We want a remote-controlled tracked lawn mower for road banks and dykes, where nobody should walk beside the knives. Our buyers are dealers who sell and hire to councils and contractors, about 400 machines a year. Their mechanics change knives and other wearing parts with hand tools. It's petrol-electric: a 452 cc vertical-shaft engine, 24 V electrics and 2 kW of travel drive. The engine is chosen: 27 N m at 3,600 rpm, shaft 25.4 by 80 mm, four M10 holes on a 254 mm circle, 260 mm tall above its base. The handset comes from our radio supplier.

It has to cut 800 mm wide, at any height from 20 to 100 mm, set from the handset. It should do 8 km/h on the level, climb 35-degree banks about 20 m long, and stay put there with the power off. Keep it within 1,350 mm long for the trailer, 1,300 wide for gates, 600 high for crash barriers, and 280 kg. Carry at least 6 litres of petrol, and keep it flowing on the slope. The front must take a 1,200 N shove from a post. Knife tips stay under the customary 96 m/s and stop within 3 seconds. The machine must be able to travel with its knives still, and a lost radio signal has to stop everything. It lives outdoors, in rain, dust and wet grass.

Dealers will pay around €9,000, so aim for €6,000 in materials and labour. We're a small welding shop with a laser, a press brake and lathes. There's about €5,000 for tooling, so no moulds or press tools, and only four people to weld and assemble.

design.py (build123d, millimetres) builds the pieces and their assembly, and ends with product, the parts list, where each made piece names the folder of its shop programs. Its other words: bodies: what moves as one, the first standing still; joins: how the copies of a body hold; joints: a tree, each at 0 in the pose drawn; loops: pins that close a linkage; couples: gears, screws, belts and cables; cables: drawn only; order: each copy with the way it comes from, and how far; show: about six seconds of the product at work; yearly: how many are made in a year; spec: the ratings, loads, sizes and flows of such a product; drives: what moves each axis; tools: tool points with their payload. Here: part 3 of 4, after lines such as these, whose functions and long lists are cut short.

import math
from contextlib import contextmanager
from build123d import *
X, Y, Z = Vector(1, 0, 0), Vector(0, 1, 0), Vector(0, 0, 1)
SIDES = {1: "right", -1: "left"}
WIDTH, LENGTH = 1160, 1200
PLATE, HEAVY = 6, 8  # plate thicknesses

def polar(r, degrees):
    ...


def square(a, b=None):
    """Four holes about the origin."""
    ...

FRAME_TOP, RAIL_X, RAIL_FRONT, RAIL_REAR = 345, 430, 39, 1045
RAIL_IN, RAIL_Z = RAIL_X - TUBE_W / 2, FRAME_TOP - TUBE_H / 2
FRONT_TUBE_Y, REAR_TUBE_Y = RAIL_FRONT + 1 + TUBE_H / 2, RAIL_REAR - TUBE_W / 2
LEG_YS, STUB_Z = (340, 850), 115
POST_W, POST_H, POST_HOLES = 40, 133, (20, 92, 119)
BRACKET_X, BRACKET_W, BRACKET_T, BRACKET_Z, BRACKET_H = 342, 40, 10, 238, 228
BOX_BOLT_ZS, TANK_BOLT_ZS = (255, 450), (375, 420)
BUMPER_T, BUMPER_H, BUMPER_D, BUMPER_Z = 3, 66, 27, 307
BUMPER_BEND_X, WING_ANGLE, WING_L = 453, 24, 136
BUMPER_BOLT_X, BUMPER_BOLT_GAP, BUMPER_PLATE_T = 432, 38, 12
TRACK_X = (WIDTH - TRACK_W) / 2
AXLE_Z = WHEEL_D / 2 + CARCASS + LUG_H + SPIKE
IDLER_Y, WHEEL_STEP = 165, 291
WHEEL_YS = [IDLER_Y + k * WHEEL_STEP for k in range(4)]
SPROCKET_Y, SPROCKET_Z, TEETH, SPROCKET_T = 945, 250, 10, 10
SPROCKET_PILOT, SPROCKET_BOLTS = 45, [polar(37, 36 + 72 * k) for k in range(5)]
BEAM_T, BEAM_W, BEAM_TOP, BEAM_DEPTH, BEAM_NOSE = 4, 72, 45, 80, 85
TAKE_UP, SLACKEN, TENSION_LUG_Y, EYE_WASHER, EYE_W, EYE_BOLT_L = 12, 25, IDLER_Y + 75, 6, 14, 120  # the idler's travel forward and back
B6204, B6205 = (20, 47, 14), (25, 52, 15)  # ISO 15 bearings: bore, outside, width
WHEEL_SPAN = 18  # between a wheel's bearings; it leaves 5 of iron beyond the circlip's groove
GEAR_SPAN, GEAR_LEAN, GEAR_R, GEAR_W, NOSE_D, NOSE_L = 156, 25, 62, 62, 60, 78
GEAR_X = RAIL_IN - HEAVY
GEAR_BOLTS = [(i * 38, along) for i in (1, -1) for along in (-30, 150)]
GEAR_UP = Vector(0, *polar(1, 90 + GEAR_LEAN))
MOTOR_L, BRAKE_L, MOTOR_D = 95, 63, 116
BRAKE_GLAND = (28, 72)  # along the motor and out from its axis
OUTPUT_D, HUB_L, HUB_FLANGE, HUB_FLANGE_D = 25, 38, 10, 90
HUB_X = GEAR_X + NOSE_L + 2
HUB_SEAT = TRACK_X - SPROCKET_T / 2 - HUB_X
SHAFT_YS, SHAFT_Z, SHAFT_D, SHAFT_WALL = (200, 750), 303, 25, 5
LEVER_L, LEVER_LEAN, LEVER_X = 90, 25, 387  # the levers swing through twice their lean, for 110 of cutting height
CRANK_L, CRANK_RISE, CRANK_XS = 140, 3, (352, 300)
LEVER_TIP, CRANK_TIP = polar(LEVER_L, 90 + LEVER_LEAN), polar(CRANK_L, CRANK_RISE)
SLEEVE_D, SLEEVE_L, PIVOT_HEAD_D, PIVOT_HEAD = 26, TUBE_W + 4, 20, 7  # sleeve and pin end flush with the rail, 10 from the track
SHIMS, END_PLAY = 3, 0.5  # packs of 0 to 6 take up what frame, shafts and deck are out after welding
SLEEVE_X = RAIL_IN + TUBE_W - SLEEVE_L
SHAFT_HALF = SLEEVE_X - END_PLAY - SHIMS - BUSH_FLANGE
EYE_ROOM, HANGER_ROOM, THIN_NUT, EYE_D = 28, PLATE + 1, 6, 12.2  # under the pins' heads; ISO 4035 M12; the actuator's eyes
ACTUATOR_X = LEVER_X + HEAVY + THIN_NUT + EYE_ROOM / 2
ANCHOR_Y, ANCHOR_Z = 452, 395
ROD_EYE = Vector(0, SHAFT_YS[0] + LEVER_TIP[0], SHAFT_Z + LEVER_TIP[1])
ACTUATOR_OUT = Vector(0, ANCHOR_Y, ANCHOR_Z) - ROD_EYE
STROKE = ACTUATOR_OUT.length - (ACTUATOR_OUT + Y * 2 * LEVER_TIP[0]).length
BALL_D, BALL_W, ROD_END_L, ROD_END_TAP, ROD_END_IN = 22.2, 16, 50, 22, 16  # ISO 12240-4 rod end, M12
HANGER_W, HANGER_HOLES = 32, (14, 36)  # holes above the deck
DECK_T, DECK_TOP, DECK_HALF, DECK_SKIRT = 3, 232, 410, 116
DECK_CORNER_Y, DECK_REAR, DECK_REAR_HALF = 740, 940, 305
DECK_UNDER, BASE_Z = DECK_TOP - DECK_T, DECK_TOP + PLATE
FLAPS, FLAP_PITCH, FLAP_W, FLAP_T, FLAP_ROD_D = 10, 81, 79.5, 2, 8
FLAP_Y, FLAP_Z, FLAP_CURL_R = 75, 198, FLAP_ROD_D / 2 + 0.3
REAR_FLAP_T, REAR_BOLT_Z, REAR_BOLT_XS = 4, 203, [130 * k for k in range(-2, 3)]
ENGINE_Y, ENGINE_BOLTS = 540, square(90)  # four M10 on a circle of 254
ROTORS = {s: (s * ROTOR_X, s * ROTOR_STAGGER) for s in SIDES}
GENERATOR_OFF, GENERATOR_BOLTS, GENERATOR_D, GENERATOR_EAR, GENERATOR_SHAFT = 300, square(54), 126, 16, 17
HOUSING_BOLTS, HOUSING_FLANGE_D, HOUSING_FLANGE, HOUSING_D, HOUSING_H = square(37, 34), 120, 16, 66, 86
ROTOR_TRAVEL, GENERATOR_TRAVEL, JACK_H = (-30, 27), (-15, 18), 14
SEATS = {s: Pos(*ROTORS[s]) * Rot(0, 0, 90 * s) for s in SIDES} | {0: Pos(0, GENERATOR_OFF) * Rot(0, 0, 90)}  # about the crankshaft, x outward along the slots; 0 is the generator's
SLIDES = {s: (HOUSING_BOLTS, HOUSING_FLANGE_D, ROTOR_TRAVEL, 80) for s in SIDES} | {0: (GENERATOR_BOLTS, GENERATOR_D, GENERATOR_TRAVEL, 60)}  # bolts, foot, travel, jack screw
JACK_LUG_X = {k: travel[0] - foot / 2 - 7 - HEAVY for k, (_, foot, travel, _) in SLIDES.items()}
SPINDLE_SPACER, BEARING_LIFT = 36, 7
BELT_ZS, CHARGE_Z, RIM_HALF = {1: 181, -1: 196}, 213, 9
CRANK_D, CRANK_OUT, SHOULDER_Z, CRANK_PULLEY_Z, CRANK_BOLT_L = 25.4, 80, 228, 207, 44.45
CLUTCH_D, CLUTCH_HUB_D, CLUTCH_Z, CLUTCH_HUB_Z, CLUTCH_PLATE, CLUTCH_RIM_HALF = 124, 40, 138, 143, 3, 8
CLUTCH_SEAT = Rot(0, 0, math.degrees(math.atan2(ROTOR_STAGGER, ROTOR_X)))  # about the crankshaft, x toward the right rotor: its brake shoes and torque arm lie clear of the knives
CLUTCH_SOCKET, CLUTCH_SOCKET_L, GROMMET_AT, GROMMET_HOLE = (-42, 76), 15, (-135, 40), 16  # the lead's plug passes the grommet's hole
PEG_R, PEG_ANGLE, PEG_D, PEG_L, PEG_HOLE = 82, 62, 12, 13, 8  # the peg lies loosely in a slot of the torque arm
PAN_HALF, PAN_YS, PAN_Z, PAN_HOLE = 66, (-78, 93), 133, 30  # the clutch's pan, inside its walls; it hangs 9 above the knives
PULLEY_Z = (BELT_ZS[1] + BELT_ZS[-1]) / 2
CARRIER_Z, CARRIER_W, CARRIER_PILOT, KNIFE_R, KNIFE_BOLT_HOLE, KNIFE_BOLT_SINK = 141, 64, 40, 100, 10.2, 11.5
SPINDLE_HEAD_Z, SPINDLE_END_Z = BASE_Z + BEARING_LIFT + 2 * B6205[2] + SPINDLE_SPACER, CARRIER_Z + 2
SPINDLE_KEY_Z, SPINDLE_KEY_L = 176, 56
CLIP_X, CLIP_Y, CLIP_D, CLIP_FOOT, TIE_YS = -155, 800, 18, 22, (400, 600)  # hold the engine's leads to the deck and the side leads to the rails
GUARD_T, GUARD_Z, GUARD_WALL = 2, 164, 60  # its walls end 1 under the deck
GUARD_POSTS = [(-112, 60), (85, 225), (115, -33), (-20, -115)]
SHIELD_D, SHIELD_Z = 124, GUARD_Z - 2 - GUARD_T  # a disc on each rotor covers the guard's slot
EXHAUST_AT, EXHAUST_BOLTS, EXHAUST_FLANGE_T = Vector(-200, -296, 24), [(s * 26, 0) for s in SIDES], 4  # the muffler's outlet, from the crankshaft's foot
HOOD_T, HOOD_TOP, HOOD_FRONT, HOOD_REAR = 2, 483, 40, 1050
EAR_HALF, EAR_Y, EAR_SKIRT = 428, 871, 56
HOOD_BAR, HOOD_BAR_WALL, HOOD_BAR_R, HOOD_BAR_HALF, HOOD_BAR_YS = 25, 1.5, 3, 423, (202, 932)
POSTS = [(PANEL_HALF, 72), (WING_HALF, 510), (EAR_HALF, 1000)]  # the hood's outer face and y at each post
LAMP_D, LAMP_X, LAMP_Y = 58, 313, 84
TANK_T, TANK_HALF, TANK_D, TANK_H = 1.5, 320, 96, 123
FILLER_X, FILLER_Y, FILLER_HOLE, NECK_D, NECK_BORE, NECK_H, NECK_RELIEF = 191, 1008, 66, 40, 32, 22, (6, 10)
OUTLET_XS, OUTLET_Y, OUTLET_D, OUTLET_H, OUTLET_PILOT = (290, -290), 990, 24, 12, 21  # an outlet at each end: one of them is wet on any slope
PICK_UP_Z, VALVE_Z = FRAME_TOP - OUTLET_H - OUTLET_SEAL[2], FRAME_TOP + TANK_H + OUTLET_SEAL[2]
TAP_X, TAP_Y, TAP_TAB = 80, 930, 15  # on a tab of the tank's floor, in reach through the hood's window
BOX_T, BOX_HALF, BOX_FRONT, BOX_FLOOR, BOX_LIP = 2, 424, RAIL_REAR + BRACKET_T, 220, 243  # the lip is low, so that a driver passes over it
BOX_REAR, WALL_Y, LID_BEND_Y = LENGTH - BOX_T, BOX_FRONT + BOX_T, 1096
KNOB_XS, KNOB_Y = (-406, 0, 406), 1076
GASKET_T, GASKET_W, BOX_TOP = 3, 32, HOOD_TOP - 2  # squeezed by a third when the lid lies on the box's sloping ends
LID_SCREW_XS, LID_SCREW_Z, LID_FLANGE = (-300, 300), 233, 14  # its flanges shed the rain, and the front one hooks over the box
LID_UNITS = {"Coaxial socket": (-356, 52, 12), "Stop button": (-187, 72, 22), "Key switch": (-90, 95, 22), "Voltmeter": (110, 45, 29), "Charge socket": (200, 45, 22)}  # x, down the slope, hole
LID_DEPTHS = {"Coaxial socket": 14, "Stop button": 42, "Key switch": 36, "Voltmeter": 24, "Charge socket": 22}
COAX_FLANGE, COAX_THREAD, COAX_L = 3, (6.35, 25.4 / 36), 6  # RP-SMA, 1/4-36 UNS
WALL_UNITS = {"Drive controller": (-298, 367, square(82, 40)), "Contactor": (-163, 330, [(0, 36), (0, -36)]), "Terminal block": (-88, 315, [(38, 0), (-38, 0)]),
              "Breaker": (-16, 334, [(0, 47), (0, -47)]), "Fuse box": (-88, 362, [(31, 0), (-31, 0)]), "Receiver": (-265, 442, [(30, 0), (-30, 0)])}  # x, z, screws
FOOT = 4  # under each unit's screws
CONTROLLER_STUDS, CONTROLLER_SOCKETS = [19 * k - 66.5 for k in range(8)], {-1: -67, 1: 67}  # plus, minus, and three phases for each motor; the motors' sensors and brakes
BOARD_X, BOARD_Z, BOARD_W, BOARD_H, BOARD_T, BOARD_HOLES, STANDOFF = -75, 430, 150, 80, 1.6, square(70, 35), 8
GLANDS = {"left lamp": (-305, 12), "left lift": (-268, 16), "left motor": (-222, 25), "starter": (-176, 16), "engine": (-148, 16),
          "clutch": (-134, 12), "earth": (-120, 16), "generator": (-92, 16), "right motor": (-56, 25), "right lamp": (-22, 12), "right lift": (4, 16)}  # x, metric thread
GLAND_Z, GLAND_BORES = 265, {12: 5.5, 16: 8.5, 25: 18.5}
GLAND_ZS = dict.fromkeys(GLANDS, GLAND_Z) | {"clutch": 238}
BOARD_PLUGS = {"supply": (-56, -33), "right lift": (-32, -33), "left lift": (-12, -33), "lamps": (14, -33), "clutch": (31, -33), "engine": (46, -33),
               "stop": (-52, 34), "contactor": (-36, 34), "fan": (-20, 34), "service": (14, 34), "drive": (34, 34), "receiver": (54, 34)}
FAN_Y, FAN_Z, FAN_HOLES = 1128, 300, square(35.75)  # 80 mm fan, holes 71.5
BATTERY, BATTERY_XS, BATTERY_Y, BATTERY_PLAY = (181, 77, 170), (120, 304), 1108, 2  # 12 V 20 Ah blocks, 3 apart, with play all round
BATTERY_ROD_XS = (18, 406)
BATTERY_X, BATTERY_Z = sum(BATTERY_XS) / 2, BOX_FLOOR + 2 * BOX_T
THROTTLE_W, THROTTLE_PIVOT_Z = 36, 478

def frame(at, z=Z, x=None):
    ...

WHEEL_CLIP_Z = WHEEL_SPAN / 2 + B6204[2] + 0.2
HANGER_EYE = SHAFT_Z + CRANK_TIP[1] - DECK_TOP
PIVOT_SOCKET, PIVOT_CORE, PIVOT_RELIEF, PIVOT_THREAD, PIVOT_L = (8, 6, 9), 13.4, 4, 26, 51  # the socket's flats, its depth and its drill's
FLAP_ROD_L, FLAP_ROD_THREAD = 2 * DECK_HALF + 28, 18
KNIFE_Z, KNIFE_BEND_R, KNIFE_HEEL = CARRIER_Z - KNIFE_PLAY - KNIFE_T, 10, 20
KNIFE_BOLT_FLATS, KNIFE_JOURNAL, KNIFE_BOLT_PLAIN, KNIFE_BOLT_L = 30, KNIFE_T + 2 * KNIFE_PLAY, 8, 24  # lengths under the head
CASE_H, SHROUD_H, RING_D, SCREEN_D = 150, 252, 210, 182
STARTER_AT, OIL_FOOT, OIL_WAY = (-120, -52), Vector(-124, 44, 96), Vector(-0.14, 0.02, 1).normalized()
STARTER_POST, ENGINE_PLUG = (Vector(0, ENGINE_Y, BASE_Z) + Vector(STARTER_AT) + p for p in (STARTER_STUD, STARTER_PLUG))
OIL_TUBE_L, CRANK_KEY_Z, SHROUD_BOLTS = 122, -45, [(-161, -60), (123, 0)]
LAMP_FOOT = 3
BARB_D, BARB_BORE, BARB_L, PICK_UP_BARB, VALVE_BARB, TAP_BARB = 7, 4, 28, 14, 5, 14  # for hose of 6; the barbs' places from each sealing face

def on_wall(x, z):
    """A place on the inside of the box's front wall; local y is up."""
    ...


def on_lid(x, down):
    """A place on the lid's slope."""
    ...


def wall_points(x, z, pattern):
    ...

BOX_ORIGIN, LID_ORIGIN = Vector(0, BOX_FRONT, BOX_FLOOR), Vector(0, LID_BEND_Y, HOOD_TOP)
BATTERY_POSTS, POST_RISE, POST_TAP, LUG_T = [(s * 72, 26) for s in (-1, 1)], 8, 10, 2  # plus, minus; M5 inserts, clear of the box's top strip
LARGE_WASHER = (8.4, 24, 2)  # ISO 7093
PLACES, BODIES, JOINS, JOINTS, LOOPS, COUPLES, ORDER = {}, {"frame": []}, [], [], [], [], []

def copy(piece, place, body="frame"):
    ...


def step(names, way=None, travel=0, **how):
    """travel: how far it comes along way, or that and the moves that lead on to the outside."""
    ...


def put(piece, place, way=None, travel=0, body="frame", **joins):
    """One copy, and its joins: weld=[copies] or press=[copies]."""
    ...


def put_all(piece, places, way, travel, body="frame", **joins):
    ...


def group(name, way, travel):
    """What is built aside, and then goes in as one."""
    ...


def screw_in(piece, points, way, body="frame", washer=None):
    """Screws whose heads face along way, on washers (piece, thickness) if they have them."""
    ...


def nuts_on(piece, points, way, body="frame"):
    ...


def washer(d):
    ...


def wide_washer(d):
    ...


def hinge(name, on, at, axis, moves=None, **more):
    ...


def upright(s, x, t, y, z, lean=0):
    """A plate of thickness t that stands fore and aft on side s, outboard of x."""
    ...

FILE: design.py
def bearing(size, place, way, travel, inner, outer):
    rings = [copy(f"Bearing {size}-2RS inner ring", place, inner), copy(f"Bearing {size}-2RS outer ring", place, outer)]
    step(rings, way, travel)
    return rings

def weld_frame():
    # the frame lies on trestles until its tracks are on; weld beads are not drawn
    rails = {1: put("Rail", frame((RAIL_X, RAIL_FRONT, RAIL_Z), Y, X))}
    tubes = [put(piece, frame((0, y, RAIL_Z), X, Y), -X, 20, weld=[rails[1]]) for piece, y in (("Front tube", FRONT_TUBE_Y), ("Rear tube", REAR_TUBE_Y))]
    rails[-1] = put("Rail", frame((-RAIL_X, RAIL_FRONT, RAIL_Z), Y, X), -X, 20, weld=tubes)
    for s, rail in rails.items():
        out = X * s
        put_all("Pivot sleeve", [frame((s * SLEEVE_X, y, SHAFT_Z), out) for y in SHAFT_YS], out, 40, weld=[rail])
        put("Bumper plate", frame((s * BUMPER_BOLT_X, RAIL_FRONT - BUMPER_PLATE_T, BUMPER_Z), Y, out), -Y, 20, weld=[rail])
        put("Rail cap", frame((s * RAIL_X, RAIL_REAR, RAIL_Z), Y, X), Y, 20, weld=[rail])
        legs = put_all("Leg", [frame((s * RAIL_X, y, STUB_Z), Z, out) for y in LEG_YS], -Z, 20, weld=[rail])
        stubs = [put("Leg stub", frame((s * RAIL_X, y, STUB_Z), out, Z), out, 40, weld=[leg]) for y, leg in zip(LEG_YS, legs)]
        beam = put("Track beam", Pos(s * TRACK_X, IDLER_Y, AXLE_Z), out, 20, weld=stubs)
        for i in SIDES:
            put("Tension lug", frame((s * TRACK_X + i * (BEAM_W / 2 + EYE_WASHER + EYE_W / 2), TENSION_LUG_Y, AXLE_Z), Y, X * i), X * i, 10, weld=[beam])
        put("Motor plate", upright(s, GEAR_X, HEAVY, SPROCKET_Y, SPROCKET_Z), -out, 20, weld=[rail, legs[1]])
        put("Actuator lug", upright(s, ACTUATOR_X + EYE_ROOM / 2 + THIN_NUT, HEAVY, ANCHOR_Y, ANCHOR_Z), Z, 20, weld=[rail])
        for (x, y), foot in zip(POSTS, (tubes[0], rail, rail)):
            put("Hood post", upright(s, x - HOOD_T - HEAVY, HEAVY, y, FRAME_TOP), Z, 20, weld=[foot])
        put("Box bracket", frame((s * BRACKET_X, RAIL_REAR, BRACKET_Z), Y, -X), Y, 20, weld=[tubes[1]])


def fit_wheels(s):
    names = []
    for y, which in zip(WHEEL_YS, ("idler", "front roller", "rear roller", "corner wheel")):
        body, at, out = f"{SIDES[s]} {which}", frame((s * TRACK_X, y, AXLE_Z), X * s), X * s
        with group(body, -Z, 130):
            wheel = put("Track wheel", at, body=body)
            JOINS.append([bearing(6204, at * Pos(0, 0, -WHEEL_SPAN / 2 - B6204[2]), out, 60, "frame", body)[1], wheel, "press"])
            put("Wheel axle", at, out, 70)
            JOINS.append([bearing(6204, at * Pos(0, 0, WHEEL_SPAN / 2), out, 25, "frame", body)[1], wheel, "press"])
            put("Circlip 47", at * Pos(0, 0, WHEEL_CLIP_Z + 0.1), out, 10, body, snap=[wheel])
            for i in SIDES:
                put("Axle spacer", frame((s * TRACK_X + i * (WHEEL_SPAN / 2 + B6204[2]), y, AXLE_Z), X * i), X * i, 10)
        for i in SIDES:
            wall, way = Vector(s * TRACK_X + i * BEAM_W / 2, y, AXLE_Z), X * i
            if y == IDLER_Y:
                eye = wall + way * (EYE_WASHER + EYE_W / 2)
                put("Thick washer M12", frame(wall, way), way, 10)
                with group(f"{SIDES[s]} tensioner, {SIDES[i]} wall", -Y, [EYE_BOLT_L - TENSION_LUG_Y + y + 2, way * 30]):
                    put("Eye bolt", frame(eye, way, Y))
                    put("Nut M12", frame(eye + Y * (TENSION_LUG_Y - y), -Y, Z), Y, 65)
                screw_in("Bolt M12x45, thread lock", [wall + way * (EYE_WASHER + EYE_W)], way)
                put("Nut M12", frame(eye + Y * (TENSION_LUG_Y + HEAVY - y), Y, Z), Y, 42)
            else:
                screw_in("Bolt M12x25, thread lock", [wall], way, washer=washer(12))
        hinge(body, "frame", at.position, -X)
        names.append((body, wheel))
    return names


def fit_drive(s):
    body, out = f"{SIDES[s]} sprocket", X * s
    at = frame((s * GEAR_X, SPROCKET_Y, SPROCKET_Z), out, GEAR_UP.cross(out))
    motor = at * Pos(0, GEAR_SPAN, -GEAR_W) * Rot(180, 0, 0)
    unit = [copy("Gear case", at), copy("Drive motor", motor), copy("Brake cover", motor * Pos(0, 0, MOTOR_L)), copy("Output shaft", at, body)]
    step(unit, -out, 125, turn={"at": list(at.position), "axis": list(X), "angle": 22})  # it passes the tank leaning forward, and is swung up to its bolts
    screw_in("Bolt M10x25, thread lock", [(at * Pos(*p, HEAVY)).position for p in GEAR_BOLTS], out, washer=washer(10))
    put("Key 8x7x32", at * Pos(0, 0, NOSE_L + 1 + HUB_L / 2), GEAR_UP.cross(out), 10, body)
    hub = at * Pos(0, 0, HUB_X - GEAR_X)
    with group(body, out, 70):
        put("Sprocket hub", hub, body=body)
        sprocket = put("Sprocket", hub * Pos(0, 0, HUB_SEAT), out, 20, body)
        screw_in("Bolt M8x20, thread lock", [(hub * Pos(*p, HUB_SEAT + SPROCKET_T)).position for p in SPROCKET_BOLTS], out, body, washer(8))
    screw_in("Bolt M12x25, thread lock", [(hub * Pos(0, 0, HUB_L)).position], out, body, wide_washer(12))
    hinge(body, "frame", (s * TRACK_X, SPROCKET_Y, SPROCKET_Z), -X)
    return sprocket, unit


def fit_tank():
    at, roof = Pos(0, RAIL_REAR, FRAME_TOP), Vector(0, OUTLET_Y, FRAME_TOP + TANK_H)
    with group("tank", Z, 150):
        shell = put("Tank shell", at)
        put("Filler neck", Pos(FILLER_X, FILLER_Y, roof.Z), Z, 10, weld=[shell])
        put_all("Tank outlet", [frame(p, -Z) for p in (*((x, OUTLET_Y, FRAME_TOP) for x in OUTLET_XS), roof - Z * TANK_T)], -Z, 10, weld=[shell])
        put("Tank front", at * Pos(0, -TANK_D, TANK_H / 2), -Y, 100, weld=[shell])
        put("Sealing ring", Pos(roof), Z, 5)
        put("Vent valve", frame((0, OUTLET_Y, VALVE_Z), Z, -X), Z, 35)
        put("Fuel tap", Pos(TAP_X, TAP_Y, FRAME_TOP), -Z, 35)
        put("Thin nut M12", Pos(TAP_X, TAP_Y, FRAME_TOP + TANK_T), Z, 35)
        put("Fuel cap", Pos(FILLER_X, FILLER_Y, roof.Z + NECK_H), Z, 15)
    screw_in("Bolt M8x12, thread lock", [(s * BRACKET_X, RAIL_REAR - TANK_T, z) for s in SIDES for z in TANK_BOLT_ZS], -Y, washer=washer(8))


def fit_pick_ups():
    put_all("Sealing ring", [frame((x, OUTLET_Y, FRAME_TOP - OUTLET_H), -Z) for x in OUTLET_XS], -Z, 5)
    put_all("Fuel pick-up", [frame((x, OUTLET_Y, PICK_UP_Z), -Z, X * -x) for x in OUTLET_XS], -Z, 35)


def fit_lift_shaft(body, y, crank_x):
    with group(body, -Z, 130):
        tube = put("Lift tube", frame((0, y, SHAFT_Z), X), body=body)
        for s in SIDES:
            put("Lift crank", upright(s, crank_x, HEAVY, y, SHAFT_Z, CRANK_RISE), X * s, 120, body, weld=[tube])
            put("Lift lever", upright(s, LEVER_X, HEAVY, y, SHAFT_Z, 90 + LEVER_LEAN), X * s, 25, body, weld=[tube])
        for s in SIDES:
            put("Shaft bush", frame((s * SHAFT_HALF, y, SHAFT_Z), X * s), X * s, 25, body, press=[tube])
    for s in SIDES:
        put("Shaft shims", frame((s * (SLEEVE_X - SHIMS), y, SHAFT_Z), X * s), -Z, 40)
        put("Pivot pin", frame((s * (SLEEVE_X + SLEEVE_L - PIVOT_HEAD), y, SHAFT_Z), X * s), X * s, PIVOT_L + PIVOT_HEAD + 2)  # tightened on its head, with thread lock


def on_deck(p, z):
    return Vector(p[0], ENGINE_Y + p[1], z)


def on_seat(seat, z):
    return Pos(0, ENGINE_Y, z) * seat


def on_jack(k, x, z=JACK_H):
    """A place on a jack screw's axis, x beyond its seat's; local z runs away from the seat, and local y is up."""
    return on_seat(SEATS[k], BASE_Z + z) * frame((x, 0, 0), -X, -Y)


HANGERS = [(s, x - HANGER_ROOM / 2 - PLATE / 2, y + CRANK_TIP[0]) for x, y in zip(CRANK_XS, SHAFT_YS) for s in SIDES]


def weld_deck():
    shell = put("Deck shell", Pos(0, ENGINE_Y, DECK_TOP), body="deck")
    plate = put("Engine plate", Pos(0, ENGINE_Y, DECK_TOP), Z, 20, "deck", weld=[shell])
    put_all("Jack lug", [on_jack(k, x + HEAVY, 0) for k, x in JACK_LUG_X.items()], Z, 20, "deck", weld=[plate])
    put_all("Guard post", [Pos(on_deck(p, GUARD_Z + GUARD_T)) for p in GUARD_POSTS], -Z, 60, "deck", weld=[shell])
    put_all("Deck lug", [upright(s, x - SHIMS - PLATE, PLATE, y, DECK_TOP) for s, x, y in HANGERS], Z, 20, "deck", weld=[shell])
    put_all("Rod lug", [frame(((k - FLAPS / 2) * FLAP_PITCH - DECK_T / 2, FLAP_Y, FLAP_Z), X, Y) for k in range(2, FLAPS, 2)], -Z, 50, "deck", weld=[shell])  # lined up on a rod
    return shell


def clamp_seat(seat, bolts, thick):
    """The nuts are only run on; they are tightened from above, once the belt is tensioned."""
    places = [on_seat(seat, DECK_UNDER) * Pos(*p) for p in bolts]
    tops = [p.position + Z * (BASE_Z - DECK_UNDER + thick) for p in places]
    put_all("Carriage bolt M8x40", [p * Rot(180, 0, 0) for p in places], -Z, 42, "deck")
    put_all("Washer M8", [Pos(p) for p in tops], Z, 18, "deck")
    nuts_on("Lock nut M8", [p + Z * washer(8)[1] for p in tops], Z, "deck")


def tension_belt(k):
    """One nut takes the jack screw's thrust, the other locks it."""
    (_, foot, travel, length), lug, back = SLIDES[k], JACK_LUG_X[k], -SEATS[k].x_axis.direction
    put("Nut M8", on_jack(k, lug + HEAVY) * Rot(180, 0, 0), Z, 30, "deck")
    with group(f"{SIDES.get(k, 'generator')} jack screw", back, 17 - travel[0]):
        put(f"Bolt M8x{length}", on_jack(k, -foot / 2 - length), body="deck")
        put("Nut M8", on_jack(k, lug), -back, 25 - travel[0], "deck")


def fit_spindle(s):
    body, low, seat = f"{SIDES[s]} rotor", BASE_Z + BEARING_LIFT, SEATS[s]
    with group(f"{SIDES[s]} spindle", Z, 110):
        housing = put("Spindle housing", on_seat(seat, BASE_Z), body="deck")
        with group(f"{SIDES[s]} spindle and bearings", -Z, 85):
            spindle = put("Spindle", on_seat(seat, SPINDLE_HEAD_Z), body=body)
            upper = bearing(6205, on_seat(seat, SPINDLE_HEAD_Z - B6205[2]), -Z, 180, body, "deck")
            put("Spindle spacer", on_seat(seat, low + B6205[2]), -Z, 165, body)
            lower = bearing(6205, on_seat(seat, low), -Z, 130, body, "deck")
            JOINS.extend([ring, into, "press"] for rings in (upper, lower) for ring, into in zip(rings, (spindle, housing)))
        put("Circlip 52", on_seat(seat, low - 2), -Z, 115, "deck", snap=[housing])
    clamp_seat(seat, HOUSING_BOLTS, HOUSING_FLANGE)
    put("Spindle spacer", on_seat(seat, low - SPINDLE_SPACER), -Z, 115, body)
    put("Key 8x7x56", on_seat(seat, SPINDLE_KEY_Z), seat.x_axis.direction, 10, body)
    hinge(body, "deck", on_seat(seat, PULLEY_Z).position, -Z)
    return put("Spindle pulley", on_seat(seat, PULLEY_Z) * Rot(180 * (s > 0), 0, 0), -Z, 80, body)


def fit_generator():
    def axis(z):
        return on_deck((0, GENERATOR_OFF), z)

    step([copy("Generator", Pos(axis(BASE_Z)), "deck"), copy("Generator shaft", Pos(axis(BASE_Z)), "generator")], Z, 45)
    clamp_seat(SEATS[0], GENERATOR_BOLTS, GENERATOR_EAR)
    put("Key 5x5x20", Pos(axis((SHOULDER_Z + CHARGE_Z - 8) / 2)), X, 10, "generator")
    pulley = put("Generator pulley", Pos(axis(CHARGE_Z)), -Z, 115, "generator")
    screw_in("Bolt M8x20, thread lock", [axis(CHARGE_Z - RIM_HALF)], -Z, "generator", wide_washer(8))
    hinge("generator", "deck", axis(BASE_Z), -Z)
    return pulley


def fit_engine():
    base = Pos(0, ENGINE_Y, BASE_Z)
    oil, outlet = base * frame(OIL_FOOT, OIL_WAY), base * frame(EXHAUST_AT, -Y, X)
    engine = [*(copy(piece, base, "deck") for piece in ("Engine block", "Engine shroud", "Air filter", "Muffler", "Fuel pump", "Lifting bracket")),
              copy("Starter", base * Pos(*STARTER_AT), "deck"), copy("Starter boot", frame(STARTER_POST, -X), "deck"),
              copy("Screen ring", base * Pos(0, 0, SHROUD_H), "deck"), copy("Oil tube", oil, "deck"), copy("Oil cap", oil * Pos(0, 0, OIL_TUBE_L), "deck"),
              copy("Crankshaft", base, "crankshaft"), copy("Fan screen", base * Pos(0, 0, SHROUD_H), "crankshaft")]
    step(engine, Z, 120)
    screw_in("Bolt M10x25, thread lock", [on_deck(p, DECK_UNDER) for p in ENGINE_BOLTS], -Z, "deck", washer(10))
    with group("tail pipe", Z, 60):
        pipe = put("Tail pipe", outlet, body="deck")
        put("Pipe flange", outlet, Y, 10, "deck", weld=[pipe])
    screw_in("Bolt M6x16", [(outlet * Pos(*p, EXHAUST_FLANGE_T)).position for p in EXHAUST_BOLTS], -Y, "deck")
    put("Crank key", base * Pos(0, 0, CRANK_KEY_Z), X, 10, "crankshaft")
    hinge("crankshaft", "deck", base.position, -Z)
    return put("Crank pulley", Pos(0, ENGINE_Y, CRANK_PULLEY_Z), -Z, 115, "crankshaft")


def fit_clutch():
    """The crank bolt clamps its hub and the crank pulley against the crankshaft's shoulder."""
    at = on_seat(CLUTCH_SEAT, CLUTCH_Z)
    rotor, pulley = copy("Clutch rotor", Pos(at.position), "crankshaft"), copy("Clutch pulley", at, "clutch pulley")
    step([rotor, pulley, copy("Clutch field", at, "deck")], -Z, 115)
    put(wide_washer(12)[0], frame((0, ENGINE_Y, CLUTCH_HUB_Z), -Z), -Z, 10, "crankshaft")
    put("Crank bolt, thread lock", frame((0, ENGINE_Y, CLUTCH_HUB_Z - wide_washer(12)[1]), -Z), -Z, 50, "crankshaft")
    hinge("clutch pulley", "deck", on_deck((0, 0), PULLEY_Z), -Z)
    COUPLES.append({"follows": "clutch pulley", "drive": "crankshaft", "ratio": 1, "between": [pulley, rotor], "friction": True})  # engaged, as in mowing
    return pulley


def fit_rotor(s):
    body, at = f"{SIDES[s]} rotor", on_seat(SEATS[s], CARRIER_Z)
    with group(body, -Z, 50):
        hub = put("Rotor hub", at, body=body)
        put("Knife carrier", at, -Z, 10, body, weld=[hub])
        for k in (1, 2):
            pivot, knife = at * Rot(0, 0, 180 * k) * Pos(KNIFE_R, 0), f"{SIDES[s]} knife {k}"
            put("Knife", pivot * Pos(0, 0, KNIFE_Z - CARRIER_Z), -Z, 10, knife)
            put("Knife bolt", pivot * Pos(0, 0, -KNIFE_JOURNAL) * Rot(180, 0, 0), -Z, KNIFE_BOLT_L + 2, body)
            nuts_on("Lock nut M10", [pivot.position + Z * PLATE], Z, body)
            hinge(knife, body, pivot.position, Z)  # free: the rotor's spin holds it out, and it gives way to a stone
        put("Grass shield", on_seat(SEATS[s], SHIELD_Z), Z, 12, body, weld=[hub])
    screw_in("Bolt M12x25, thread lock", [at.position], -Z, body, wide_washer(12))


def build_deck():
    """Built on a bench, with engine, generator, belts, rotors and flaps."""
    def add_belt(name, piece, place, pulley, drive, driver):
        step([belt := copy(piece, place, "deck")], in_place="wound")  # endless: laid on with its far pulley slid in; drawn at rest while it runs
        COUPLES.append({"follows": name, "drive": drive, "between": [pulley, driver], "belt": belt})

    shell = weld_deck()
    put("Grommet", Pos(on_deck(GROMMET_AT, DECK_TOP)), Z, 10, "deck", snap=[shell])
    pulleys = {s: fit_spindle(s) for s in SIDES}
    generator_pulley = fit_generator()
    crank_pulley = fit_engine()
    clutch_pulley = fit_clutch()
    add_belt("generator", "Generator belt", frame((0, ENGINE_Y, CHARGE_Z), Z, Y), generator_pulley, "crankshaft", crank_pulley)
    for s in (-1, 1):
        add_belt(f"{SIDES[s]} rotor", "Rotor belt", frame((0, ENGINE_Y, BELT_ZS[s]), Z, Vector(ROTORS[s])), pulleys[s], "clutch pulley", clutch_pulley)
    for k in SLIDES:
        tension_belt(k)
    with group("belt guard", -Z, 115):  # the peg comes off with the guard, so the belts pass over the clutch once its lead is unplugged
        pan = put("Clutch pan", on_seat(CLUTCH_SEAT, PAN_Z), body="deck")
        put("Torque peg", on_seat(CLUTCH_SEAT, PAN_Z + GUARD_T) * Pos(*polar(PEG_R, PEG_ANGLE)), Z, 35, "deck", weld=[pan])  # welded from below
        put("Belt guard", Pos(0, ENGINE_Y, GUARD_Z), Z, 10, "deck", weld=[pan])  # stitch welds
    screw_in("Screw M8x10, thread lock", [on_deck(p, GUARD_Z) for p in GUARD_POSTS], -Z, "deck")
    for s in SIDES:
        fit_rotor(s)

    for k, (s, x, y) in enumerate(HANGERS, 1):
        with group(f"hanger {k}", Z, 60):
            hanger = put("Hanger", upright(s, x, PLATE, y, DECK_TOP), body="deck")
            put("Hanger bush", upright(s, x, PLATE, y, DECK_TOP + HANGER_EYE), X, 10, "deck", press=[hanger])
        put_all("Hanger shims", [upright(s, x - SHIMS, SHIMS, y, DECK_TOP + h) for h in HANGER_HOLES], Y, 40, "deck")
        screw_in("Bolt M8x30", [(s * (x - SHIMS - PLATE), y, DECK_TOP + h) for h in HANGER_HOLES], X * -s, "deck")
        nuts_on("Lock nut M8", [(s * (x + PLATE), y, DECK_TOP + h) for h in HANGER_HOLES], X * s, "deck")
    for k in range(FLAPS):
        at = Vector((k - (FLAPS - 1) / 2) * FLAP_PITCH, FLAP_Y, FLAP_Z)
        put("Front flap", Pos(at), -Z, 100, f"flap {k + 1}")
        hinge(f"flap {k + 1}", "deck", at, X, slack=True)
    put("Flap rod", frame((0, FLAP_Y, FLAP_Z), X), X, FLAP_ROD_L + 5, "deck")
    for s in SIDES:
        put("Large washer M8", frame((s * DECK_HALF, FLAP_Y, FLAP_Z), X * s), X * s, 16, "deck")
        nuts_on("Lock nut M8", [(s * (DECK_HALF + LARGE_WASHER[2]), FLAP_Y, FLAP_Z)], X * s, "deck")
    rear = frame((0, DECK_REAR, REAR_BOLT_Z), Y, -X)
    put("Rear flap", rear, Y, 10, "deck")
    put("Clamp strip", rear * Pos(0, 0, REAR_FLAP_T), Y, 10, "deck")
    screw_in("Bolt M6x20", [(x, DECK_REAR + REAR_FLAP_T + DECK_T, REAR_BOLT_Z) for x in REAR_BOLT_XS], Y, "deck")
    nuts_on("Lock nut M6", [(x, DECK_REAR - DECK_T, REAR_BOLT_Z) for x in REAR_BOLT_XS], -Y, "deck")
    clip = Vector(CLIP_X - CLIP_FOOT, CLIP_Y, DECK_TOP)
    put("Cable clip", Pos(clip), Z, 30, "deck")
    screw_in("Bolt M6x16", [clip + Z * 2], Z, "deck")
    nuts_on("Lock nut M6", [clip - Z * DECK_T], -Z, "deck")


def hang_deck():
    eyes = [Vector(0, y + CRANK_TIP[0], SHAFT_Z + CRANK_TIP[1]) for y in SHAFT_YS]
    for body, x, eye in zip(("front lift shaft", "rear lift shaft"), CRANK_XS, eyes):
        for s in SIDES:
            under_motor = body.startswith("rear")
            put("Hanger pin", frame(eye + X * s * (x - HANGER_ROOM), X * -s), X * -s, [160, Z * 200] if under_motor else 30, body)
            put("Lock nut M8", frame(eye + X * s * (x + HEAVY), X * s), X * s, [16, Y * -100, Z * 200] if under_motor else 16, body)
    hinge("deck level", "front lift shaft", eyes[0], X, "deck")
    LOOPS.append({"between": ["deck", "rear lift shaft"], "at": list(eyes[1]), "axis": list(X)})


def fit_actuator(s):
    side, out = SIDES[s], X * s
    anchor, eye, along = Vector(s * ACTUATOR_X, ANCHOR_Y, ANCHOR_Z), ROD_EYE + out * ACTUATOR_X, ACTUATOR_OUT.normalized()
    unit = [copy("Actuator", frame(anchor, X, along), f"{side} actuator"), copy("Actuator rod", frame(eye, X, along), f"{side} actuator rod")]
    step(unit, Z, 80)
    put("Thin nut M12", frame(anchor + out * EYE_ROOM / 2, out), Z, 60)
    put("Anchor pin", frame(anchor - out * EYE_ROOM / 2, -out), -out, 65)
    put("Lock nut M12", frame(anchor + out * (EYE_ROOM / 2 + THIN_NUT + HEAVY), out), out, 22)
    tie, ball, span = f"{side} tie rod", ROD_EYE + out * (LEVER_X - BALL_W / 2), Y * (SHAFT_YS[1] - SHAFT_YS[0])
    with group(tie, Z, 60):
        put("Tie rod", frame(ball + span / 2, Y), body=tie)
        for at, way, shaft in ((ball, Y, "front lift shaft"), (ball + span, -Y, "rear lift shaft")):
            put("Thin nut M12", frame(at + way * ROD_END_L, way, Z), -way, 30, tie)
            step([copy("Rod end", frame(at, X, way), tie), copy("Rod end ball", frame(at, X, way), shaft)], -way, 20)
    put("Thin nut M12", frame(eye - out * EYE_ROOM / 2, -out), Z, 60, "front lift shaft")
    put("Lever pin", frame(eye + out * EYE_ROOM / 2, out), out, 80, "front lift shaft")
    screw_in("Bolt M12x40", [ball + span + out * (BALL_W / 2 + HEAVY)], out, "rear lift shaft")
    for at, shaft in ((ball, "front lift shaft"), (ball + span, "rear lift shaft")):
        put("Lock nut M12", frame(at - out * BALL_W / 2, -out), -out, 22, shaft)
    hinge(f"{side} actuator", "frame", anchor, X)
    JOINTS.append({"name": f"{side} lift", "type": "slide", "on": f"{side} actuator", "moves": f"{side} actuator rod", "at": list(eye), "axis": list(-along), "range": [-round(STROKE, 1), 0]})
    hinge(tie, "front lift shaft", ball, X)
    LOOPS.append({"between": [f"{side} actuator rod", "front lift shaft"], "at": list(eye), "axis": list(X)})
    LOOPS.append({"between": [tie, "rear lift shaft"], "at": list(ball + span), "axis": list(X)})
    return unit


POSTS_AT = [Vector(x + a, BATTERY_Y + b, BATTERY_Z + BATTERY[2] + POST_RISE) for x in BATTERY_XS for a, b in BATTERY_POSTS]  # plus, the link's two ends, minus


def fit_electrics():
    with group("box", Y, 60):
        box = put("Box", Pos(BOX_ORIGIN))
        for s in SIDES:
            put("Box end", upright(s, BOX_HALF - BOX_T, BOX_T, FAN_Y, FAN_Z), X * s, 10, weld=[box])
        put("Battery tray", Pos(BATTERY_X, BATTERY_Y, BOX_FLOOR + BOX_T), Z, 80, weld=[box])  # spot welds
        # nuts and standoffs are clinched: the sheet flows into an undercut of the shank, which is drawn plain
        put_all("Clinch nut M5", [frame(p - Y * BOX_T, -Y) for unit in WALL_UNITS.values() for p in wall_points(*unit)], -Y, 10, press=[box])
        put_all("Standoff", [frame(p - Y * BOX_T, Y) for p in wall_points(BOARD_X, BOARD_Z, BOARD_HOLES)], -Y, 12, press=[box])
        put_all("Clinch nut M6", [frame((x, KNOB_Y, BOX_TOP - BOX_T), -Z) for x in KNOB_XS], -Z, 10, press=[box])
        put_all("Clinch nut M6", [frame((x, BOX_REAR - BOX_T, LID_SCREW_Z), -Y) for x in LID_SCREW_XS], -Y, 10, press=[box])
        put_all("Clinch nut M6", [frame((x, BATTERY_Y, BOX_FLOOR), -Z) for x in BATTERY_ROD_XS], -Z, 10, press=[box])
        for size in GLAND_BORES:
            places = [(x, GLAND_ZS[name]) for name, (x, d) in GLANDS.items() if d == size]
            put_all(f"Gland M{size}", [frame((x, BOX_FRONT, z), -Y, X) for x, z in places], -Y, 15)
            put_all(f"Gland nut M{size}", [on_wall(x, z) for x, z in places], Y, [60, Z * 20, Y * 85])
    screw_in("Bolt M8x12, thread lock", [(s * BRACKET_X, WALL_Y, z) for s in SIDES for z in BOX_BOLT_ZS], Y, washer=washer(8))
    put("Fan", frame((BOX_T - BOX_HALF, FAN_Y, FAN_Z), X, Y), Y, 115)  # blows inward, so that the box draws no air through its seams
    for s, screw, behind in ((-1, "Screw M4x40", 25), (1, "Screw M4x16", 0)):
        at = frame((s * BOX_HALF, FAN_Y, FAN_Z), X * s, Y * s)
        put("Fan filter", at, X * s, 10)
        screw_in(screw, [(at * Pos(*p, FOOT)).position for p in FAN_HOLES], X * s)
        nuts_on("Lock nut M4", [(at * Pos(*p, -BOX_T - behind)).position for p in FAN_HOLES], X * -s)
    for name, (x, z, screws) in WALL_UNITS.items():
        put(name, on_wall(x, z), Y, 145)
        screw_in("Screw M5x10", [p + Y * FOOT for p in wall_points(x, z, screws)], Y)
    lift = STANDOFF - BOX_T
    put("Control board", on_wall(BOARD_X, BOARD_Z) * Pos(0, 0, lift), Y, 150)
    screw_in("Screw M3x6", [p + Y * (lift + BOARD_T) for p in wall_points(BOARD_X, BOARD_Z, BOARD_HOLES)], Y)
    for x in BATTERY_XS:
        put("Battery", Pos(x, BATTERY_Y, BATTERY_Z), Z, [BOX_LIP - BATTERY_Z + 2, Y * 160])
    top = BATTERY_Z + BATTERY[2]
    put_all("Battery rod, nylon patch", [Pos(x, BATTERY_Y, top + 20) for x in BATTERY_ROD_XS], Z, 205)
    put("Battery bar", Pos(BATTERY_X, BATTERY_Y, top), Z, 100)
    nuts_on("Lock nut M6", [(x, BATTERY_Y, top + PLATE) for x in BATTERY_ROD_XS], Z)
    put_all("Cable lug", [Pos(p) for p in POSTS_AT], Z, 20)
    screw_in("Bolt M5x10", [p + Z * LUG_T for p in POSTS_AT], Z)
    put("Lid gasket", Pos(0, KNOB_Y, BOX_TOP), Z, 10, glue=[box])  # self-adhesive
    with group("lid", Z, [LID_FLANGE + 2, (Y + Z) * 60]):
        put("Box lid", Pos(LID_ORIGIN))
        for name, (x, down, d) in LID_UNITS.items():
            put(name, on_lid(x, down), (Y + Z).normalized(), 50)
            put(f"Panel nut M{d}", on_lid(x, down) * Pos(0, 0, -BOX_T - 5), -(Y + Z).normalized(), 50)
        put("Aerial", on_lid(*LID_UNITS["Coaxial socket"][:2]) * Pos(0, 0, COAX_FLANGE), (Y + Z).normalized(), 10)
    put_all("Lid knob", [Pos(x, KNOB_Y, HOOD_TOP + BOX_T) for x in KNOB_XS], Z, 15)
    screw_in("Screw M6x12, nylon patch", [(x, LENGTH, LID_SCREW_Z) for x in LID_SCREW_XS], Y)

def fit_hood():
    def post_holes(s, k, heights):
        return [Vector(s * POSTS[k][0], POSTS[k][1], FRAME_TOP + h) for h in heights]

    with group("hood", Z, 150):
        hood = put("Hood", Pos(0, 0, HOOD_TOP))
        put_all("Hood bar", [frame((0, y, HOOD_TOP - HOOD_T - HOOD_BAR / 2), X, Y) for y in HOOD_BAR_YS], -Z, 60, weld=[hood])  # stitch welds
    for s in SIDES:
        out, foot = X * s, post_holes(s, 0, POST_HOLES[1:2])[0]
        screw_in("Screw M8x10, thread lock", post_holes(s, 0, POST_HOLES[:1]) + post_holes(s, 1, POST_HOLES[2:]) + post_holes(s, 2, POST_HOLES[1:] * (s > 0)), out)
        lamp = frame((s * LAMP_X, LAMP_Y, foot.Z), -Y, out)
        step([copy("Lamp", lamp), copy("Lamp lens", lamp)], -Y, 80)
        screw_in("Bolt M8x16, thread lock", [foot + out * LAMP_FOOT], out, washer=washer(8))
    at = frame((-EAR_HALF, POSTS[2][1], THROTTLE_PIVOT_Z), -X, -Y)
    step(unit := [copy("Throttle", at), copy("Throttle lever", at, "throttle")], -X, 50)
    screw_in("Bolt M8x50, nylon patch", [p - X * THROTTLE_W for p in post_holes(-1, 2, POST_HOLES[1:])], -X, washer=washer(8))
    hinge("throttle", "frame", at.position - X * THROTTLE_W / 2, X, range=[-30, 30], holds_by=unit)


def fit_bumper():
    bolts = [Vector(x, 0, BUMPER_Z + z) for x, z in square(BUMPER_BOLT_X, BUMPER_BOLT_GAP / 2)]
    with group("bumper", -Y, 40):
        bumper = put("Bumper", frame((0, 0, BUMPER_Z), Y, X))
        for s in SIDES:
            for z in (BUMPER_T - BUMPER_H / 2, BUMPER_H / 2 - 2 * BUMPER_T):
                put("Bumper gusset", frame((s * BUMPER_BEND_X, 0, BUMPER_Z + z + BUMPER_T * (s < 0)), Z * s, X * s), Y, 50, weld=[bumper])
        put_all("Bumper spacer", [frame(p + Y * BUMPER_T, Y) for p in bolts], Y, 30, weld=[bumper])
    screw_in("Bolt M10x40, thread lock", bolts, -Y, washer=washer(10))


weld_frame()
WHEELS = {s: fit_wheels(s) for s in SIDES}
fit_tank()
DRIVES = {s: fit_drive(s) for s in SIDES}
fit_pick_ups()
for shaft, shaft_y, crank_x in zip(("front lift shaft", "rear lift shaft"), SHAFT_YS, CRANK_XS):
    fit_lift_shaft(shaft, shaft_y, crank_x)
    hinge(shaft, "frame", (0, shaft_y, SHAFT_Z), X)
with group("deck", -Z, 300):
    build_deck()
hang_deck()
ACTUATORS = {s: fit_actuator(s) for s in SIDES}
for side in SIDES:
    step([track := copy("Track", frame((side * TRACK_X, 0, 0), X, Y))], in_place="wound")  # endless: levered on with the idler slackened; drawn at rest while it runs
    COUPLES += [{"follows": joint, "drive": f"{SIDES[side]} sprocket", "between": [wheel, DRIVES[side][0]], "belt": track} for joint, wheel in WHEELS[side]]
fit_electrics()
for rail_number, side in enumerate(SIDES, 1):
    step(ties := [copy("Cable tie", frame((side * RAIL_X, y, RAIL_Z), Y * -side, X * side)) for y in TIE_YS], in_place="tied")
    JOINS += [[tie, f"Rail-{rail_number}", "tie"] for tie in ties]
fit_hood()
fit_bumper()


# ---------------------------------------------------------------- cables and hoses

RED, DARK, BLUE = "red rubber", "black rubber", "blue rubber"
POWER, PHASE, HYBRID = 8, 7, 18  # 16 mm2; 16 mm2, thin-walled; three such cores with the Hall, thermistor and brake cores in one sheath
CORDED, TWIN, SIGNAL, WIRE, HOSE = 7, 5, 4, 3, 10  # 2 or 3 x 1 mm2, and in the lifts' leads 3 x 0.25 mm2 besides; 2 x 0.5 mm2, or one core of 4; 3 x 0.25 mm2; 1 mm2; a bore of 6
SLACK_Y, SLACK_Z = 1192, 291


def lead(d, finish, *corners, on_deck=(), diameters=3.4):
    """Runs from corner to corner, each bent to so many diameters; the corners on_deck follow, and rise and fall with it."""
    bodies, points = ["frame"] * len(corners) + ["deck"] * len(on_deck), [Vector(p) for p in (*corners, *on_deck)]
    ways = [(b - a).normalized() for a, b in zip(points, points[1:])]
    through = [(bodies[0], points[0], ways[0])]
    for body, p, a, b in zip(bodies[1:], points[1:], ways, ways[1:]):
        reach = diameters * d * math.tan(math.radians(a.get_angle(b)) / 2)
        through += [(body, p - a * reach, a), (body, p + b * reach, b)]
    return {"d": d, "finish": finish, "through": [[body, list(p), list(way)] for body, p, way in [*through, (bodies[-1], points[-1], ways[-1])]]}


def stud(unit, x, up, out, turn):
    """A terminal on a unit on the wall, and the corner at y = turn behind it."""
    p = (on_wall(*WALL_UNITS[unit][:2]) * Pos(x, up, out)).position
    return [p, Vector(p.X, turn, p.Z)]


def plug(name, turn, pin=0):
    x, up = BOARD_PLUGS[name]
    p = (on_wall(BOARD_X, BOARD_Z) * Pos(x + pin, up, STANDOFF - BOX_T + BOARD_T)).position
    return [p, Vector(p.X, turn, p.Z)]


def to_lid(name, x=0, aside=40):
    """Down along the lid and up to a unit in it: the loop lets the lid be laid down behind the box."""
    at = on_lid(*LID_UNITS[name][:2])
    corner, tag = [(at * Pos(x, 0, -LID_DEPTHS[name] - back)).position for back in (20, 0)]
    level = corner.Z - 10
    return [(tag.X + aside, SLACK_Y, SLACK_Z), (tag.X, SLACK_Y, SLACK_Z), (tag.X, 1168, level), (tag.X, corner.Y + 21, level), corner, tag]


def gland(name, inside, outside):
    """The corners before and behind a gland."""
    return [Vector(GLANDS[name][0], y, GLAND_ZS[name]) for y in (inside, outside)]


def pole(k, turn):
    """The terminal block's studs: 1 to 4 are plus, -1 to -4 minus."""
    return stud("Terminal block", 14 * abs(k) - 35, math.copysign(10, k), 36, turn)


def lug(k, side):
    """The edge of the lug on a battery's post."""
    return POSTS_AT[k] + side * 6.5 + Z * LUG_T / 2


def through_clip(x, z):
    """Along the deck through its clip, and on under the rear lift shaft."""
    return [(CLIP_X + x, CLIP_Y + along, DECK_TOP + 2.5 + CLIP_D / 2 + z) for along in (45 - z, -80)]


def motor_tail(s):
    axis = Vector(s * (GEAR_X - GEAR_W - MOTOR_L - BRAKE_GLAND[0]), SPROCKET_Y, SPROCKET_Z) + GEAR_UP * GEAR_SPAN
    return [axis - GEAR_UP * (BRAKE_GLAND[1] + free) for free in (67, 0)]


def phase(k, turn):
    return stud("Drive controller", CONTROLLER_STUDS[k], -44, 48, turn)[::-1]


def socket(s):
    """Up into the drive controller's underside."""
    return [stud("Drive controller", CONTROLLER_SOCKETS[s], -61 - below, 32, 0)[0] for below in (10, 0)]


def side_run(s, lane):
    """Under the drive motor, over the rear lift shaft, and on along the rail."""
    return [(s * (329 + lane), 930, 322), (s * (329 + lane), 800, 326), (s * (329 + lane), 700 + lane, 326), (s * 411.4, 630 + lane, 336.6 - lane * 0.9)]


def to_actuator(s):
    return [*side_run(s, 0), (s * 411.4, 484, 336.6), (s * ACTUATOR_X, 478, 434), (s * ACTUATOR_X, 448, 433)]


def to_lamp(s):
    level = FRAME_TOP + POST_HOLES[1]
    return [*side_run(s, 7), (s * 411.4, 330, 330.3), (s * 330, 250, 345), (s * LAMP_X, 200, level), (s * LAMP_X, LAMP_Y + 70, level)]


PICK_UP_MOUTHS = [Vector(x - math.copysign(BARB_L, x), OUTLET_Y, PICK_UP_Z - PICK_UP_BARB) for x in OUTLET_XS]
TAP, VENT_MOUTH = Vector(TAP_X, TAP_Y, FRAME_TOP), Vector(-BARB_L, OUTLET_Y, VALVE_Z + VALVE_BARB)
TAP_MOUTH, PUMP_MOUTH = TAP + Vector(0, -BARB_L, -TAP_BARB), Vector(146, ENGINE_Y + 102, BASE_Z + 180)
FAN_TAG = Vector(BOX_T - BOX_HALF + 20, FAN_Y, FAN_Z + 40)
STARTER_FEED = stud("Contactor", 13, -15, 56, 0)[0]
LEFT_SPLIT, RIGHT_SPLIT = Vector(GLANDS["left motor"][0], 1080, GLAND_Z), Vector(-255, 1176, GLAND_Z)  # where the motors' sheaths end
CORES = [polar(4.1, 90 + 120 * k) for k in range(3)]
GENERATOR_POST, GOVERNOR = Vector(0, ENGINE_Y + GENERATOR_OFF + 70, BASE_Z + 90), Vector(-128, ENGINE_Y + 5, BASE_Z + 107)
ENGINE_FOOT, GENERATOR_EARTH = Vector(-ENGINE_BOLTS[0][0], ENGINE_Y + ENGINE_BOLTS[0][1], BASE_Z + 20), Vector(-GENERATOR_D / 2, ENGINE_Y + GENERATOR_OFF, BASE_Z + 12)
GROMMET, CLUTCH_PLUG = on_deck(GROMMET_AT, DECK_TOP), (on_seat(CLUTCH_SEAT, CLUTCH_Z + CLUTCH_PLATE + CLUTCH_SOCKET_L) * Pos(*CLUTCH_SOCKET)).position
CLUTCH_LEAD_Z = GUARD_Z + 12  # over the guard's floor, outside the belts
THROTTLE_RUN_X, THROTTLE_RUN_Z = TWIN / 2 + 0.1 - RAIL_IN, RAIL_Z + 10

# Supply rails
#   24 V, 125 A: two 12 V 20 Ah blocks in series (breaker pole 1) and the 28 V 90 A generator (pole 2) feed the terminal block. Minus is earthed at the engine and the generator.
#   24 V, 2 x 100 A peak at the motors: terminal block, contactor, drive controller, which is set to draw 120 A at most, and cuts a motor back when its thermistor is hot.
#   24 V, 60 A while cranking: from the contactor's output to the starter's solenoid, so dead unless breaker, key and stop button are all closed.
#   24 V, 2 x 10 A: the fuse box feeds the charging socket, and the key switch and the control board's own fuse. 5 V, 0.5 A: the board's converter, for its processor, the lifts' potentiometers and the receiver.
# Loads and inputs
#   Drive motors, their Hall encoders, thermistors and spring brakes: drive controller, one hybrid cable each. The brakes close when the contactor opens.
#   Lift actuators: relays K1 and K2, plugs J2 and J3, which also take their potentiometers. Lamps: K3, J4. Plus of the starter solenoid's coil (K4, earthed when off) and magneto earth (K5, shut when off): J5.
#   Blade clutch, 2 A: K6 switches its plus, J12. The starter relay is fed by K6's resting contact, so the engine cranks only with the knives braked.
#   The handset works the clutch; loss of the signal drops it, and it stays off until it is switched on anew.
#   Stop button: J6; it cuts the coils of the contactor (J7) and of the lift, clutch, starter and ignition relays. Fan: J8. Drive pulses: J10. Receiver: J11.
#   Actuators, lamps, clutch and engine unplug outside the box; their leads' contacts pass the glands, and then snap into the board's plugs.
#   Only the two actuators' plugs are alike, pin for pin; every other plug on the board differs in series or pin count.
#   The board's two LEDs are read in service, with the lid off. Its firmware and the radio handset are left out
# What runs from frame to deck hangs free in a loop that outlasts the lift. Hose clips, crimps and the fork of the engine's harness to the magneto are not drawn
CABLES = [
    lead(POWER, DARK, lug(1, X), lug(2, -X)),
    lead(POWER, RED, lug(0, -X), (22, 1134, 404), (-7, 1092, 408), (-7, 1092, 374)),
    lead(POWER, RED, *stud("Breaker", -9, -32, 46, 1160), *pole(1, 1160)[::-1]),
    lead(POWER, DARK, lug(3, -X), (345, 1134, 403), (318, 1156, 402), (262, 1156, 380), (40, 1156, 380), (-40, 1180, 345), *pole(-1, 1180)[::-1]),
    lead(POWER, RED, *stud("Breaker", 9, 32, 46, 1134), *pole(2, 1134)[::-1]),
    lead(POWER, RED, *pole(3, 1146), *stud("Contactor", -13, -10, 60, 1146)[::-1]),
    lead(POWER, RED, *stud("Contactor", 13, -10, 60, 1146), *phase(0, 1146)),
    lead(POWER, DARK, *pole(-3, 1162), *phase(1, 1162)),
    lead(HYBRID, DARK, LEFT_SPLIT, *gland("left motor", 1070, 1020), *motor_tail(-1)),
    *(lead(PHASE, BLUE, LEFT_SPLIT + Vector(a, 0, b), LEFT_SPLIT + Vector(a, turn - LEFT_SPLIT.Y, b), *phase(k, turn)) for k, (a, b), turn in zip((2, 3, 4), CORES, (1130, 1139, 1148))),
    lead(SIGNAL, DARK, LEFT_SPLIT + Vector(-5.7, 0, 3.3), LEFT_SPLIT + Vector(-5.7, 21, 3.3), *socket(-1)),
    lead(HYBRID, DARK, RIGHT_SPLIT, *gland("right motor", RIGHT_SPLIT.Y, 970), *motor_tail(1)),
    *(lead(PHASE, BLUE, RIGHT_SPLIT + Vector(0, a, b), (phase(k, 0)[1].X, RIGHT_SPLIT.Y + a, GLAND_Z + b), *phase(k, RIGHT_SPLIT.Y + a)) for k, (a, b) in zip((5, 6, 7), CORES)),
    lead(SIGNAL, DARK, RIGHT_SPLIT - Z * 6.6, (-380, RIGHT_SPLIT.Y, GLAND_Z - 6.6), (-372, 1094, 262), *socket(1)),
    lead(POWER, RED, *stud("Breaker", 9, -32, 46, 1131), *gland("generator", 1131, 990), on_deck=[(-100, 912, 385), GENERATOR_POST + Z * 50, GENERATOR_POST]),
    lead(POWER, RED, STARTER_FEED, *gland("starter", STARTER_FEED.Y, 990),
         on_deck=[(-170, 915, 390), *through_clip(-4.1, -2.6), (-204, 600, STARTER_POST.Z), (-212, STARTER_POST.Y, STARTER_POST.Z), STARTER_POST]),
    lead(POWER, DARK, *pole(-2, 1123), *gland("earth", 1123, 990), on_deck=[(-138, 915, 390), *through_clip(4.1, -2.6), ENGINE_FOOT - X * 58, ENGINE_FOOT - X * 16]),
    lead(POWER, DARK, on_deck=[GENERATOR_EARTH, GENERATOR_EARTH - X * 32, ENGINE_FOOT + Y * 60, ENGINE_FOOT + Y * 16]),
    lead(CORDED, DARK, *plug("engine", 1100), (-131, 1100, 305), *gland("engine", 1100, 990),
         on_deck=[(-154, 908, 398), *through_clip(-1.5, 5), (-186, 610, 388), (-190, 560, 364), ENGINE_PLUG - X * 28, ENGINE_PLUG]),
    lead(TWIN, DARK, *plug("clutch", 1098), (-116, 1092, 365), (-134, 1089, 310), *gland("clutch", 1089, 990),
         on_deck=[(-146, 912, 392), *through_clip(4.6, 4.2), GROMMET + Vector(0, 60, 50), GROMMET + Z * 50, (GROMMET.X, GROMMET.Y, CLUTCH_LEAD_Z), (CLUTCH_PLUG.X, CLUTCH_PLUG.Y, CLUTCH_LEAD_Z), CLUTCH_PLUG]),
    lead(CORDED, DARK, *plug("left lift", 1096), (-45, 1096, 340), (-40, 1096, 240), (-215, 1112, 240), *gland("left lift", 1112, 985), *to_actuator(-1)),
    lead(TWIN, DARK, *plug("lamps", 1090, 4), (-127, 1082, 365), (-128, 1076, 286), (-270, 1076, 286), *gland("left lamp", 1088, 985), *to_lamp(-1)),
    lead(CORDED, DARK, *plug("right lift", 1112), (-42, 1110, 290), *gland("right lift", 1112, 1004), (329, 1004, 268), *to_actuator(1)),
    lead(TWIN, DARK, *plug("lamps", 1090, -4), (-48, 1082, 362), (-44, 1082, 300), *gland("right lamp", 1084, 994), (60, 994, 256), (336, 1002, 256), *to_lamp(1)),
    lead(TWIN, RED, *pole(4, 1116), *stud("Fuse box", 21, 0, 28, 1116)[::-1]),
    lead(WIRE, RED, *stud("Fuse box", 4, -5, 28, 1130), *to_lid("Key switch", -5, -30)),
    lead(WIRE, RED, *plug("supply", 1105, -2), (-42, 1146, 380), *to_lid("Key switch", 5, 42)),
    lead(WIRE, BLUE, *plug("supply", 1122, 2), (-100, 1124, 380), (-124, 1114, 330), *pole(-4, 1114)[::-1]),
    lead(SIGNAL, DARK, *plug("supply", 1090), (7, 1100, 425), (7, 1168, 402), *to_lid("Voltmeter", 0, -45)),
    lead(WIRE, RED, *stud("Fuse box", -14, -5, 28, 1145), (20, 1152, 345), *to_lid("Charge socket", -4, -45)),
    lead(WIRE, BLUE, lug(3, Y), (376, 1160, 403), *to_lid("Charge socket", 4, 45)),
    lead(SIGNAL, DARK, *plug("stop", 1092), (-120, 1150, 400), *to_lid("Stop button", 0, 40)),
    lead(SIGNAL, DARK, *plug("contactor", 1098), (-135, 1135, 400), *stud("Contactor", 0, 16, 52, 1135)[::-1]),
    lead(SIGNAL, DARK, *plug("fan", 1085), (-200, 1090, 445), (-385, 1112, 436), FAN_TAG + Z * 50, FAN_TAG),
    lead(SIGNAL, DARK, *plug("drive", 1082), (-190, 1082, 405), (-223, 1082, 405)),
    lead(SIGNAL, DARK, *plug("receiver", 1084), (-210, 1068, 442), (-242, 1068, 442)),
    lead(WIRE, DARK, (-288, 1068, 442), (-325, 1068, 442), (-384, 1100, 428), (-384, 1150, 380), *to_lid("Coaxial socket", 0, -24)),
    *(lead(HOSE, DARK, mouth, (TAP_X + s * 110, mouth.Y, mouth.Z), TAP + Vector(s * 60, 0, -TAP_BARB), TAP + Vector(s * BARB_L, 0, -TAP_BARB)) for s, mouth in zip(SIDES, PICK_UP_MOUTHS)),  # fuel
    # the feed hose arches over the rear lift shaft, and bends to no less than six diameters anywhere in the lift
    lead(HOSE, DARK, TAP_MOUTH, TAP_MOUTH - Y * 50, (130, 800, 472), on_deck=[PUMP_MOUTH + Y * 30, PUMP_MOUTH], diameters=6),
    lead(HOSE, DARK, VENT_MOUTH, (-358, OUTLET_Y, VENT_MOUTH.Z), (-336, 1008, 360), (-336, 1008, 235)),  # the tank's vent ends low in the open air, far from the exhaust
    # the throttle's push-pull cable is tied inside the left rail, under the side leads, and bends to ten diameters
    lead(TWIN, DARK, (-440, POSTS[2][1] - 22, 424), (-440, 930, 400), (-436, 830, 356), (THROTTLE_RUN_X, 780, 350), (THROTTLE_RUN_X, 720, THROTTLE_RUN_Z), (THROTTLE_RUN_X, 510, THROTTLE_RUN_Z),
         on_deck=[(-320, 485, 330), GOVERNOR - X * 132, GOVERNOR], diameters=10),
]

# ---------------------------------------------------------------- parts list

STEEL, SHEET, BAR, ALLOY = "mild steel S235", "steel DC01", "steel C45", "aluminium 6061-T6"
GREY, BLACK, ZINC, PLASTIC = "#3d4653 paint", "#1b1e23 paint", "zinc steel", "black plastic"
MADE = {
    (STEEL, GREY): ["Rail", "Front tube", "Rear tube", "Leg", "Leg stub", "Track beam", "Tension lug", "Motor plate", "Bumper plate", "Rail cap", "Hood post", "Box bracket", "Actuator lug",
                    "Pivot sleeve", "Hood bar"],
    ("structural steel S355", GREY): ["Bumper", "Bumper gusset", "Bumper spacer"],
    (SHEET, GREY): ["Hood", "Box", "Box end", "Box lid", "Battery tray"],
    (STEEL, BLACK): ["Lift tube", "Lift lever", "Lift crank", "Hanger", "Deck lug", "Deck shell", "Engine plate", "Jack lug", "Rod lug", "Guard post", "Clamp strip", "Battery bar", "Filler neck", "Tank outlet",
                     "Tail pipe", "Pipe flange", "Torque peg"],
    (SHEET, BLACK): ["Belt guard", "Clutch pan", "Grass shield", "Front flap", "Tank shell", "Tank front"],
    ("structural steel S355", BLACK): ["Rotor hub", "Knife carrier"],
    ("cast iron", BLACK): ["Track wheel", "Spindle housing"],
    ("wear steel 450 HB", BLACK): ["Sprocket"],
    ("alloy steel 42CrMo4", BLACK): ["Knife"],
    ("alloy steel 42CrMo4", ZINC): ["Lever pin", "Anchor pin"],  # bar as sold, quenched and tempered to 650 MPa of yield
    ("alloy steel 42CrMo4", "blackened steel"): ["Knife bolt"],
    (BAR, ZINC): ["Wheel axle", "Axle spacer", "Sprocket hub", "Pivot pin", "Hanger pin", "Tie rod", "Flap rod", "Spindle", "Spindle spacer"],
    (ALLOY, "aluminium"): ["Spindle pulley", "Crank pulley", "Generator pulley"],
    ("rubber NBR", "black rubber"): ["Rear flap"],
    ("foam", "black foam"): ["Lid gasket"],  # closed-cell EPDM
    ("FR4", "green plastic"): ["Control board"],
}


def thread(d, pitch, start, end, male=False):
    return {"male": male, "d": d, "pitch": pitch, "from": list(Vector(start)), "to": list(Vector(end))}


def tapped(d, pitch, points, depth):
    return [thread(d, pitch, p, Vector(p) + Z * depth) for p in points]


def bought(name, finish, material, grams, threads=None, **more):
    return {"bought": name, "finish": finish, "material": material, "grams": grams, **({"threads": threads} if threads else {}), **more}


ENGINE_NAME = "petrol engine, four-stroke motor 452 cc 16 hp, 27 N m, 3600 rpm, vertical shaft, with governor, shielded muffler and 24 V starter"
# the gear motor's brake holds 12 N m ahead of the gearing, three times what a slope of 45 degrees asks
GEARMOTOR = "brushless gear motor 24 V 1000 W, 20:1, 55 N m at the output, 150 rpm rated and 280 rpm by field weakening, with Hall encoder, thermistor and spring brake"
ACTUATOR = "linear actuator 24 V 60 W, 1500 N, stroke 76, 8 mm/s, self-locking lead screw, with limit switches, potentiometer, suppression and sealed plug"  # 3 inch, 214 to 290 between eyes: its switches end the lift
CLUTCH = "electromagnetic PTO clutch-brake 24 V 48 W, 110 N m, spring brake 6 N m, bore 25.4, pulley 125 with two XPA grooves toward the engine, sealed plug"
GENERATOR = "generator 28 V DC 2500 W with rectifier and regulator"
LAMP, THROTTLE, ROD_END = "LED lamp 24 V 10 W, IP67, with sealed plug", "hand throttle control with friction lever", "rod end ISO 12240-4, M12 female"
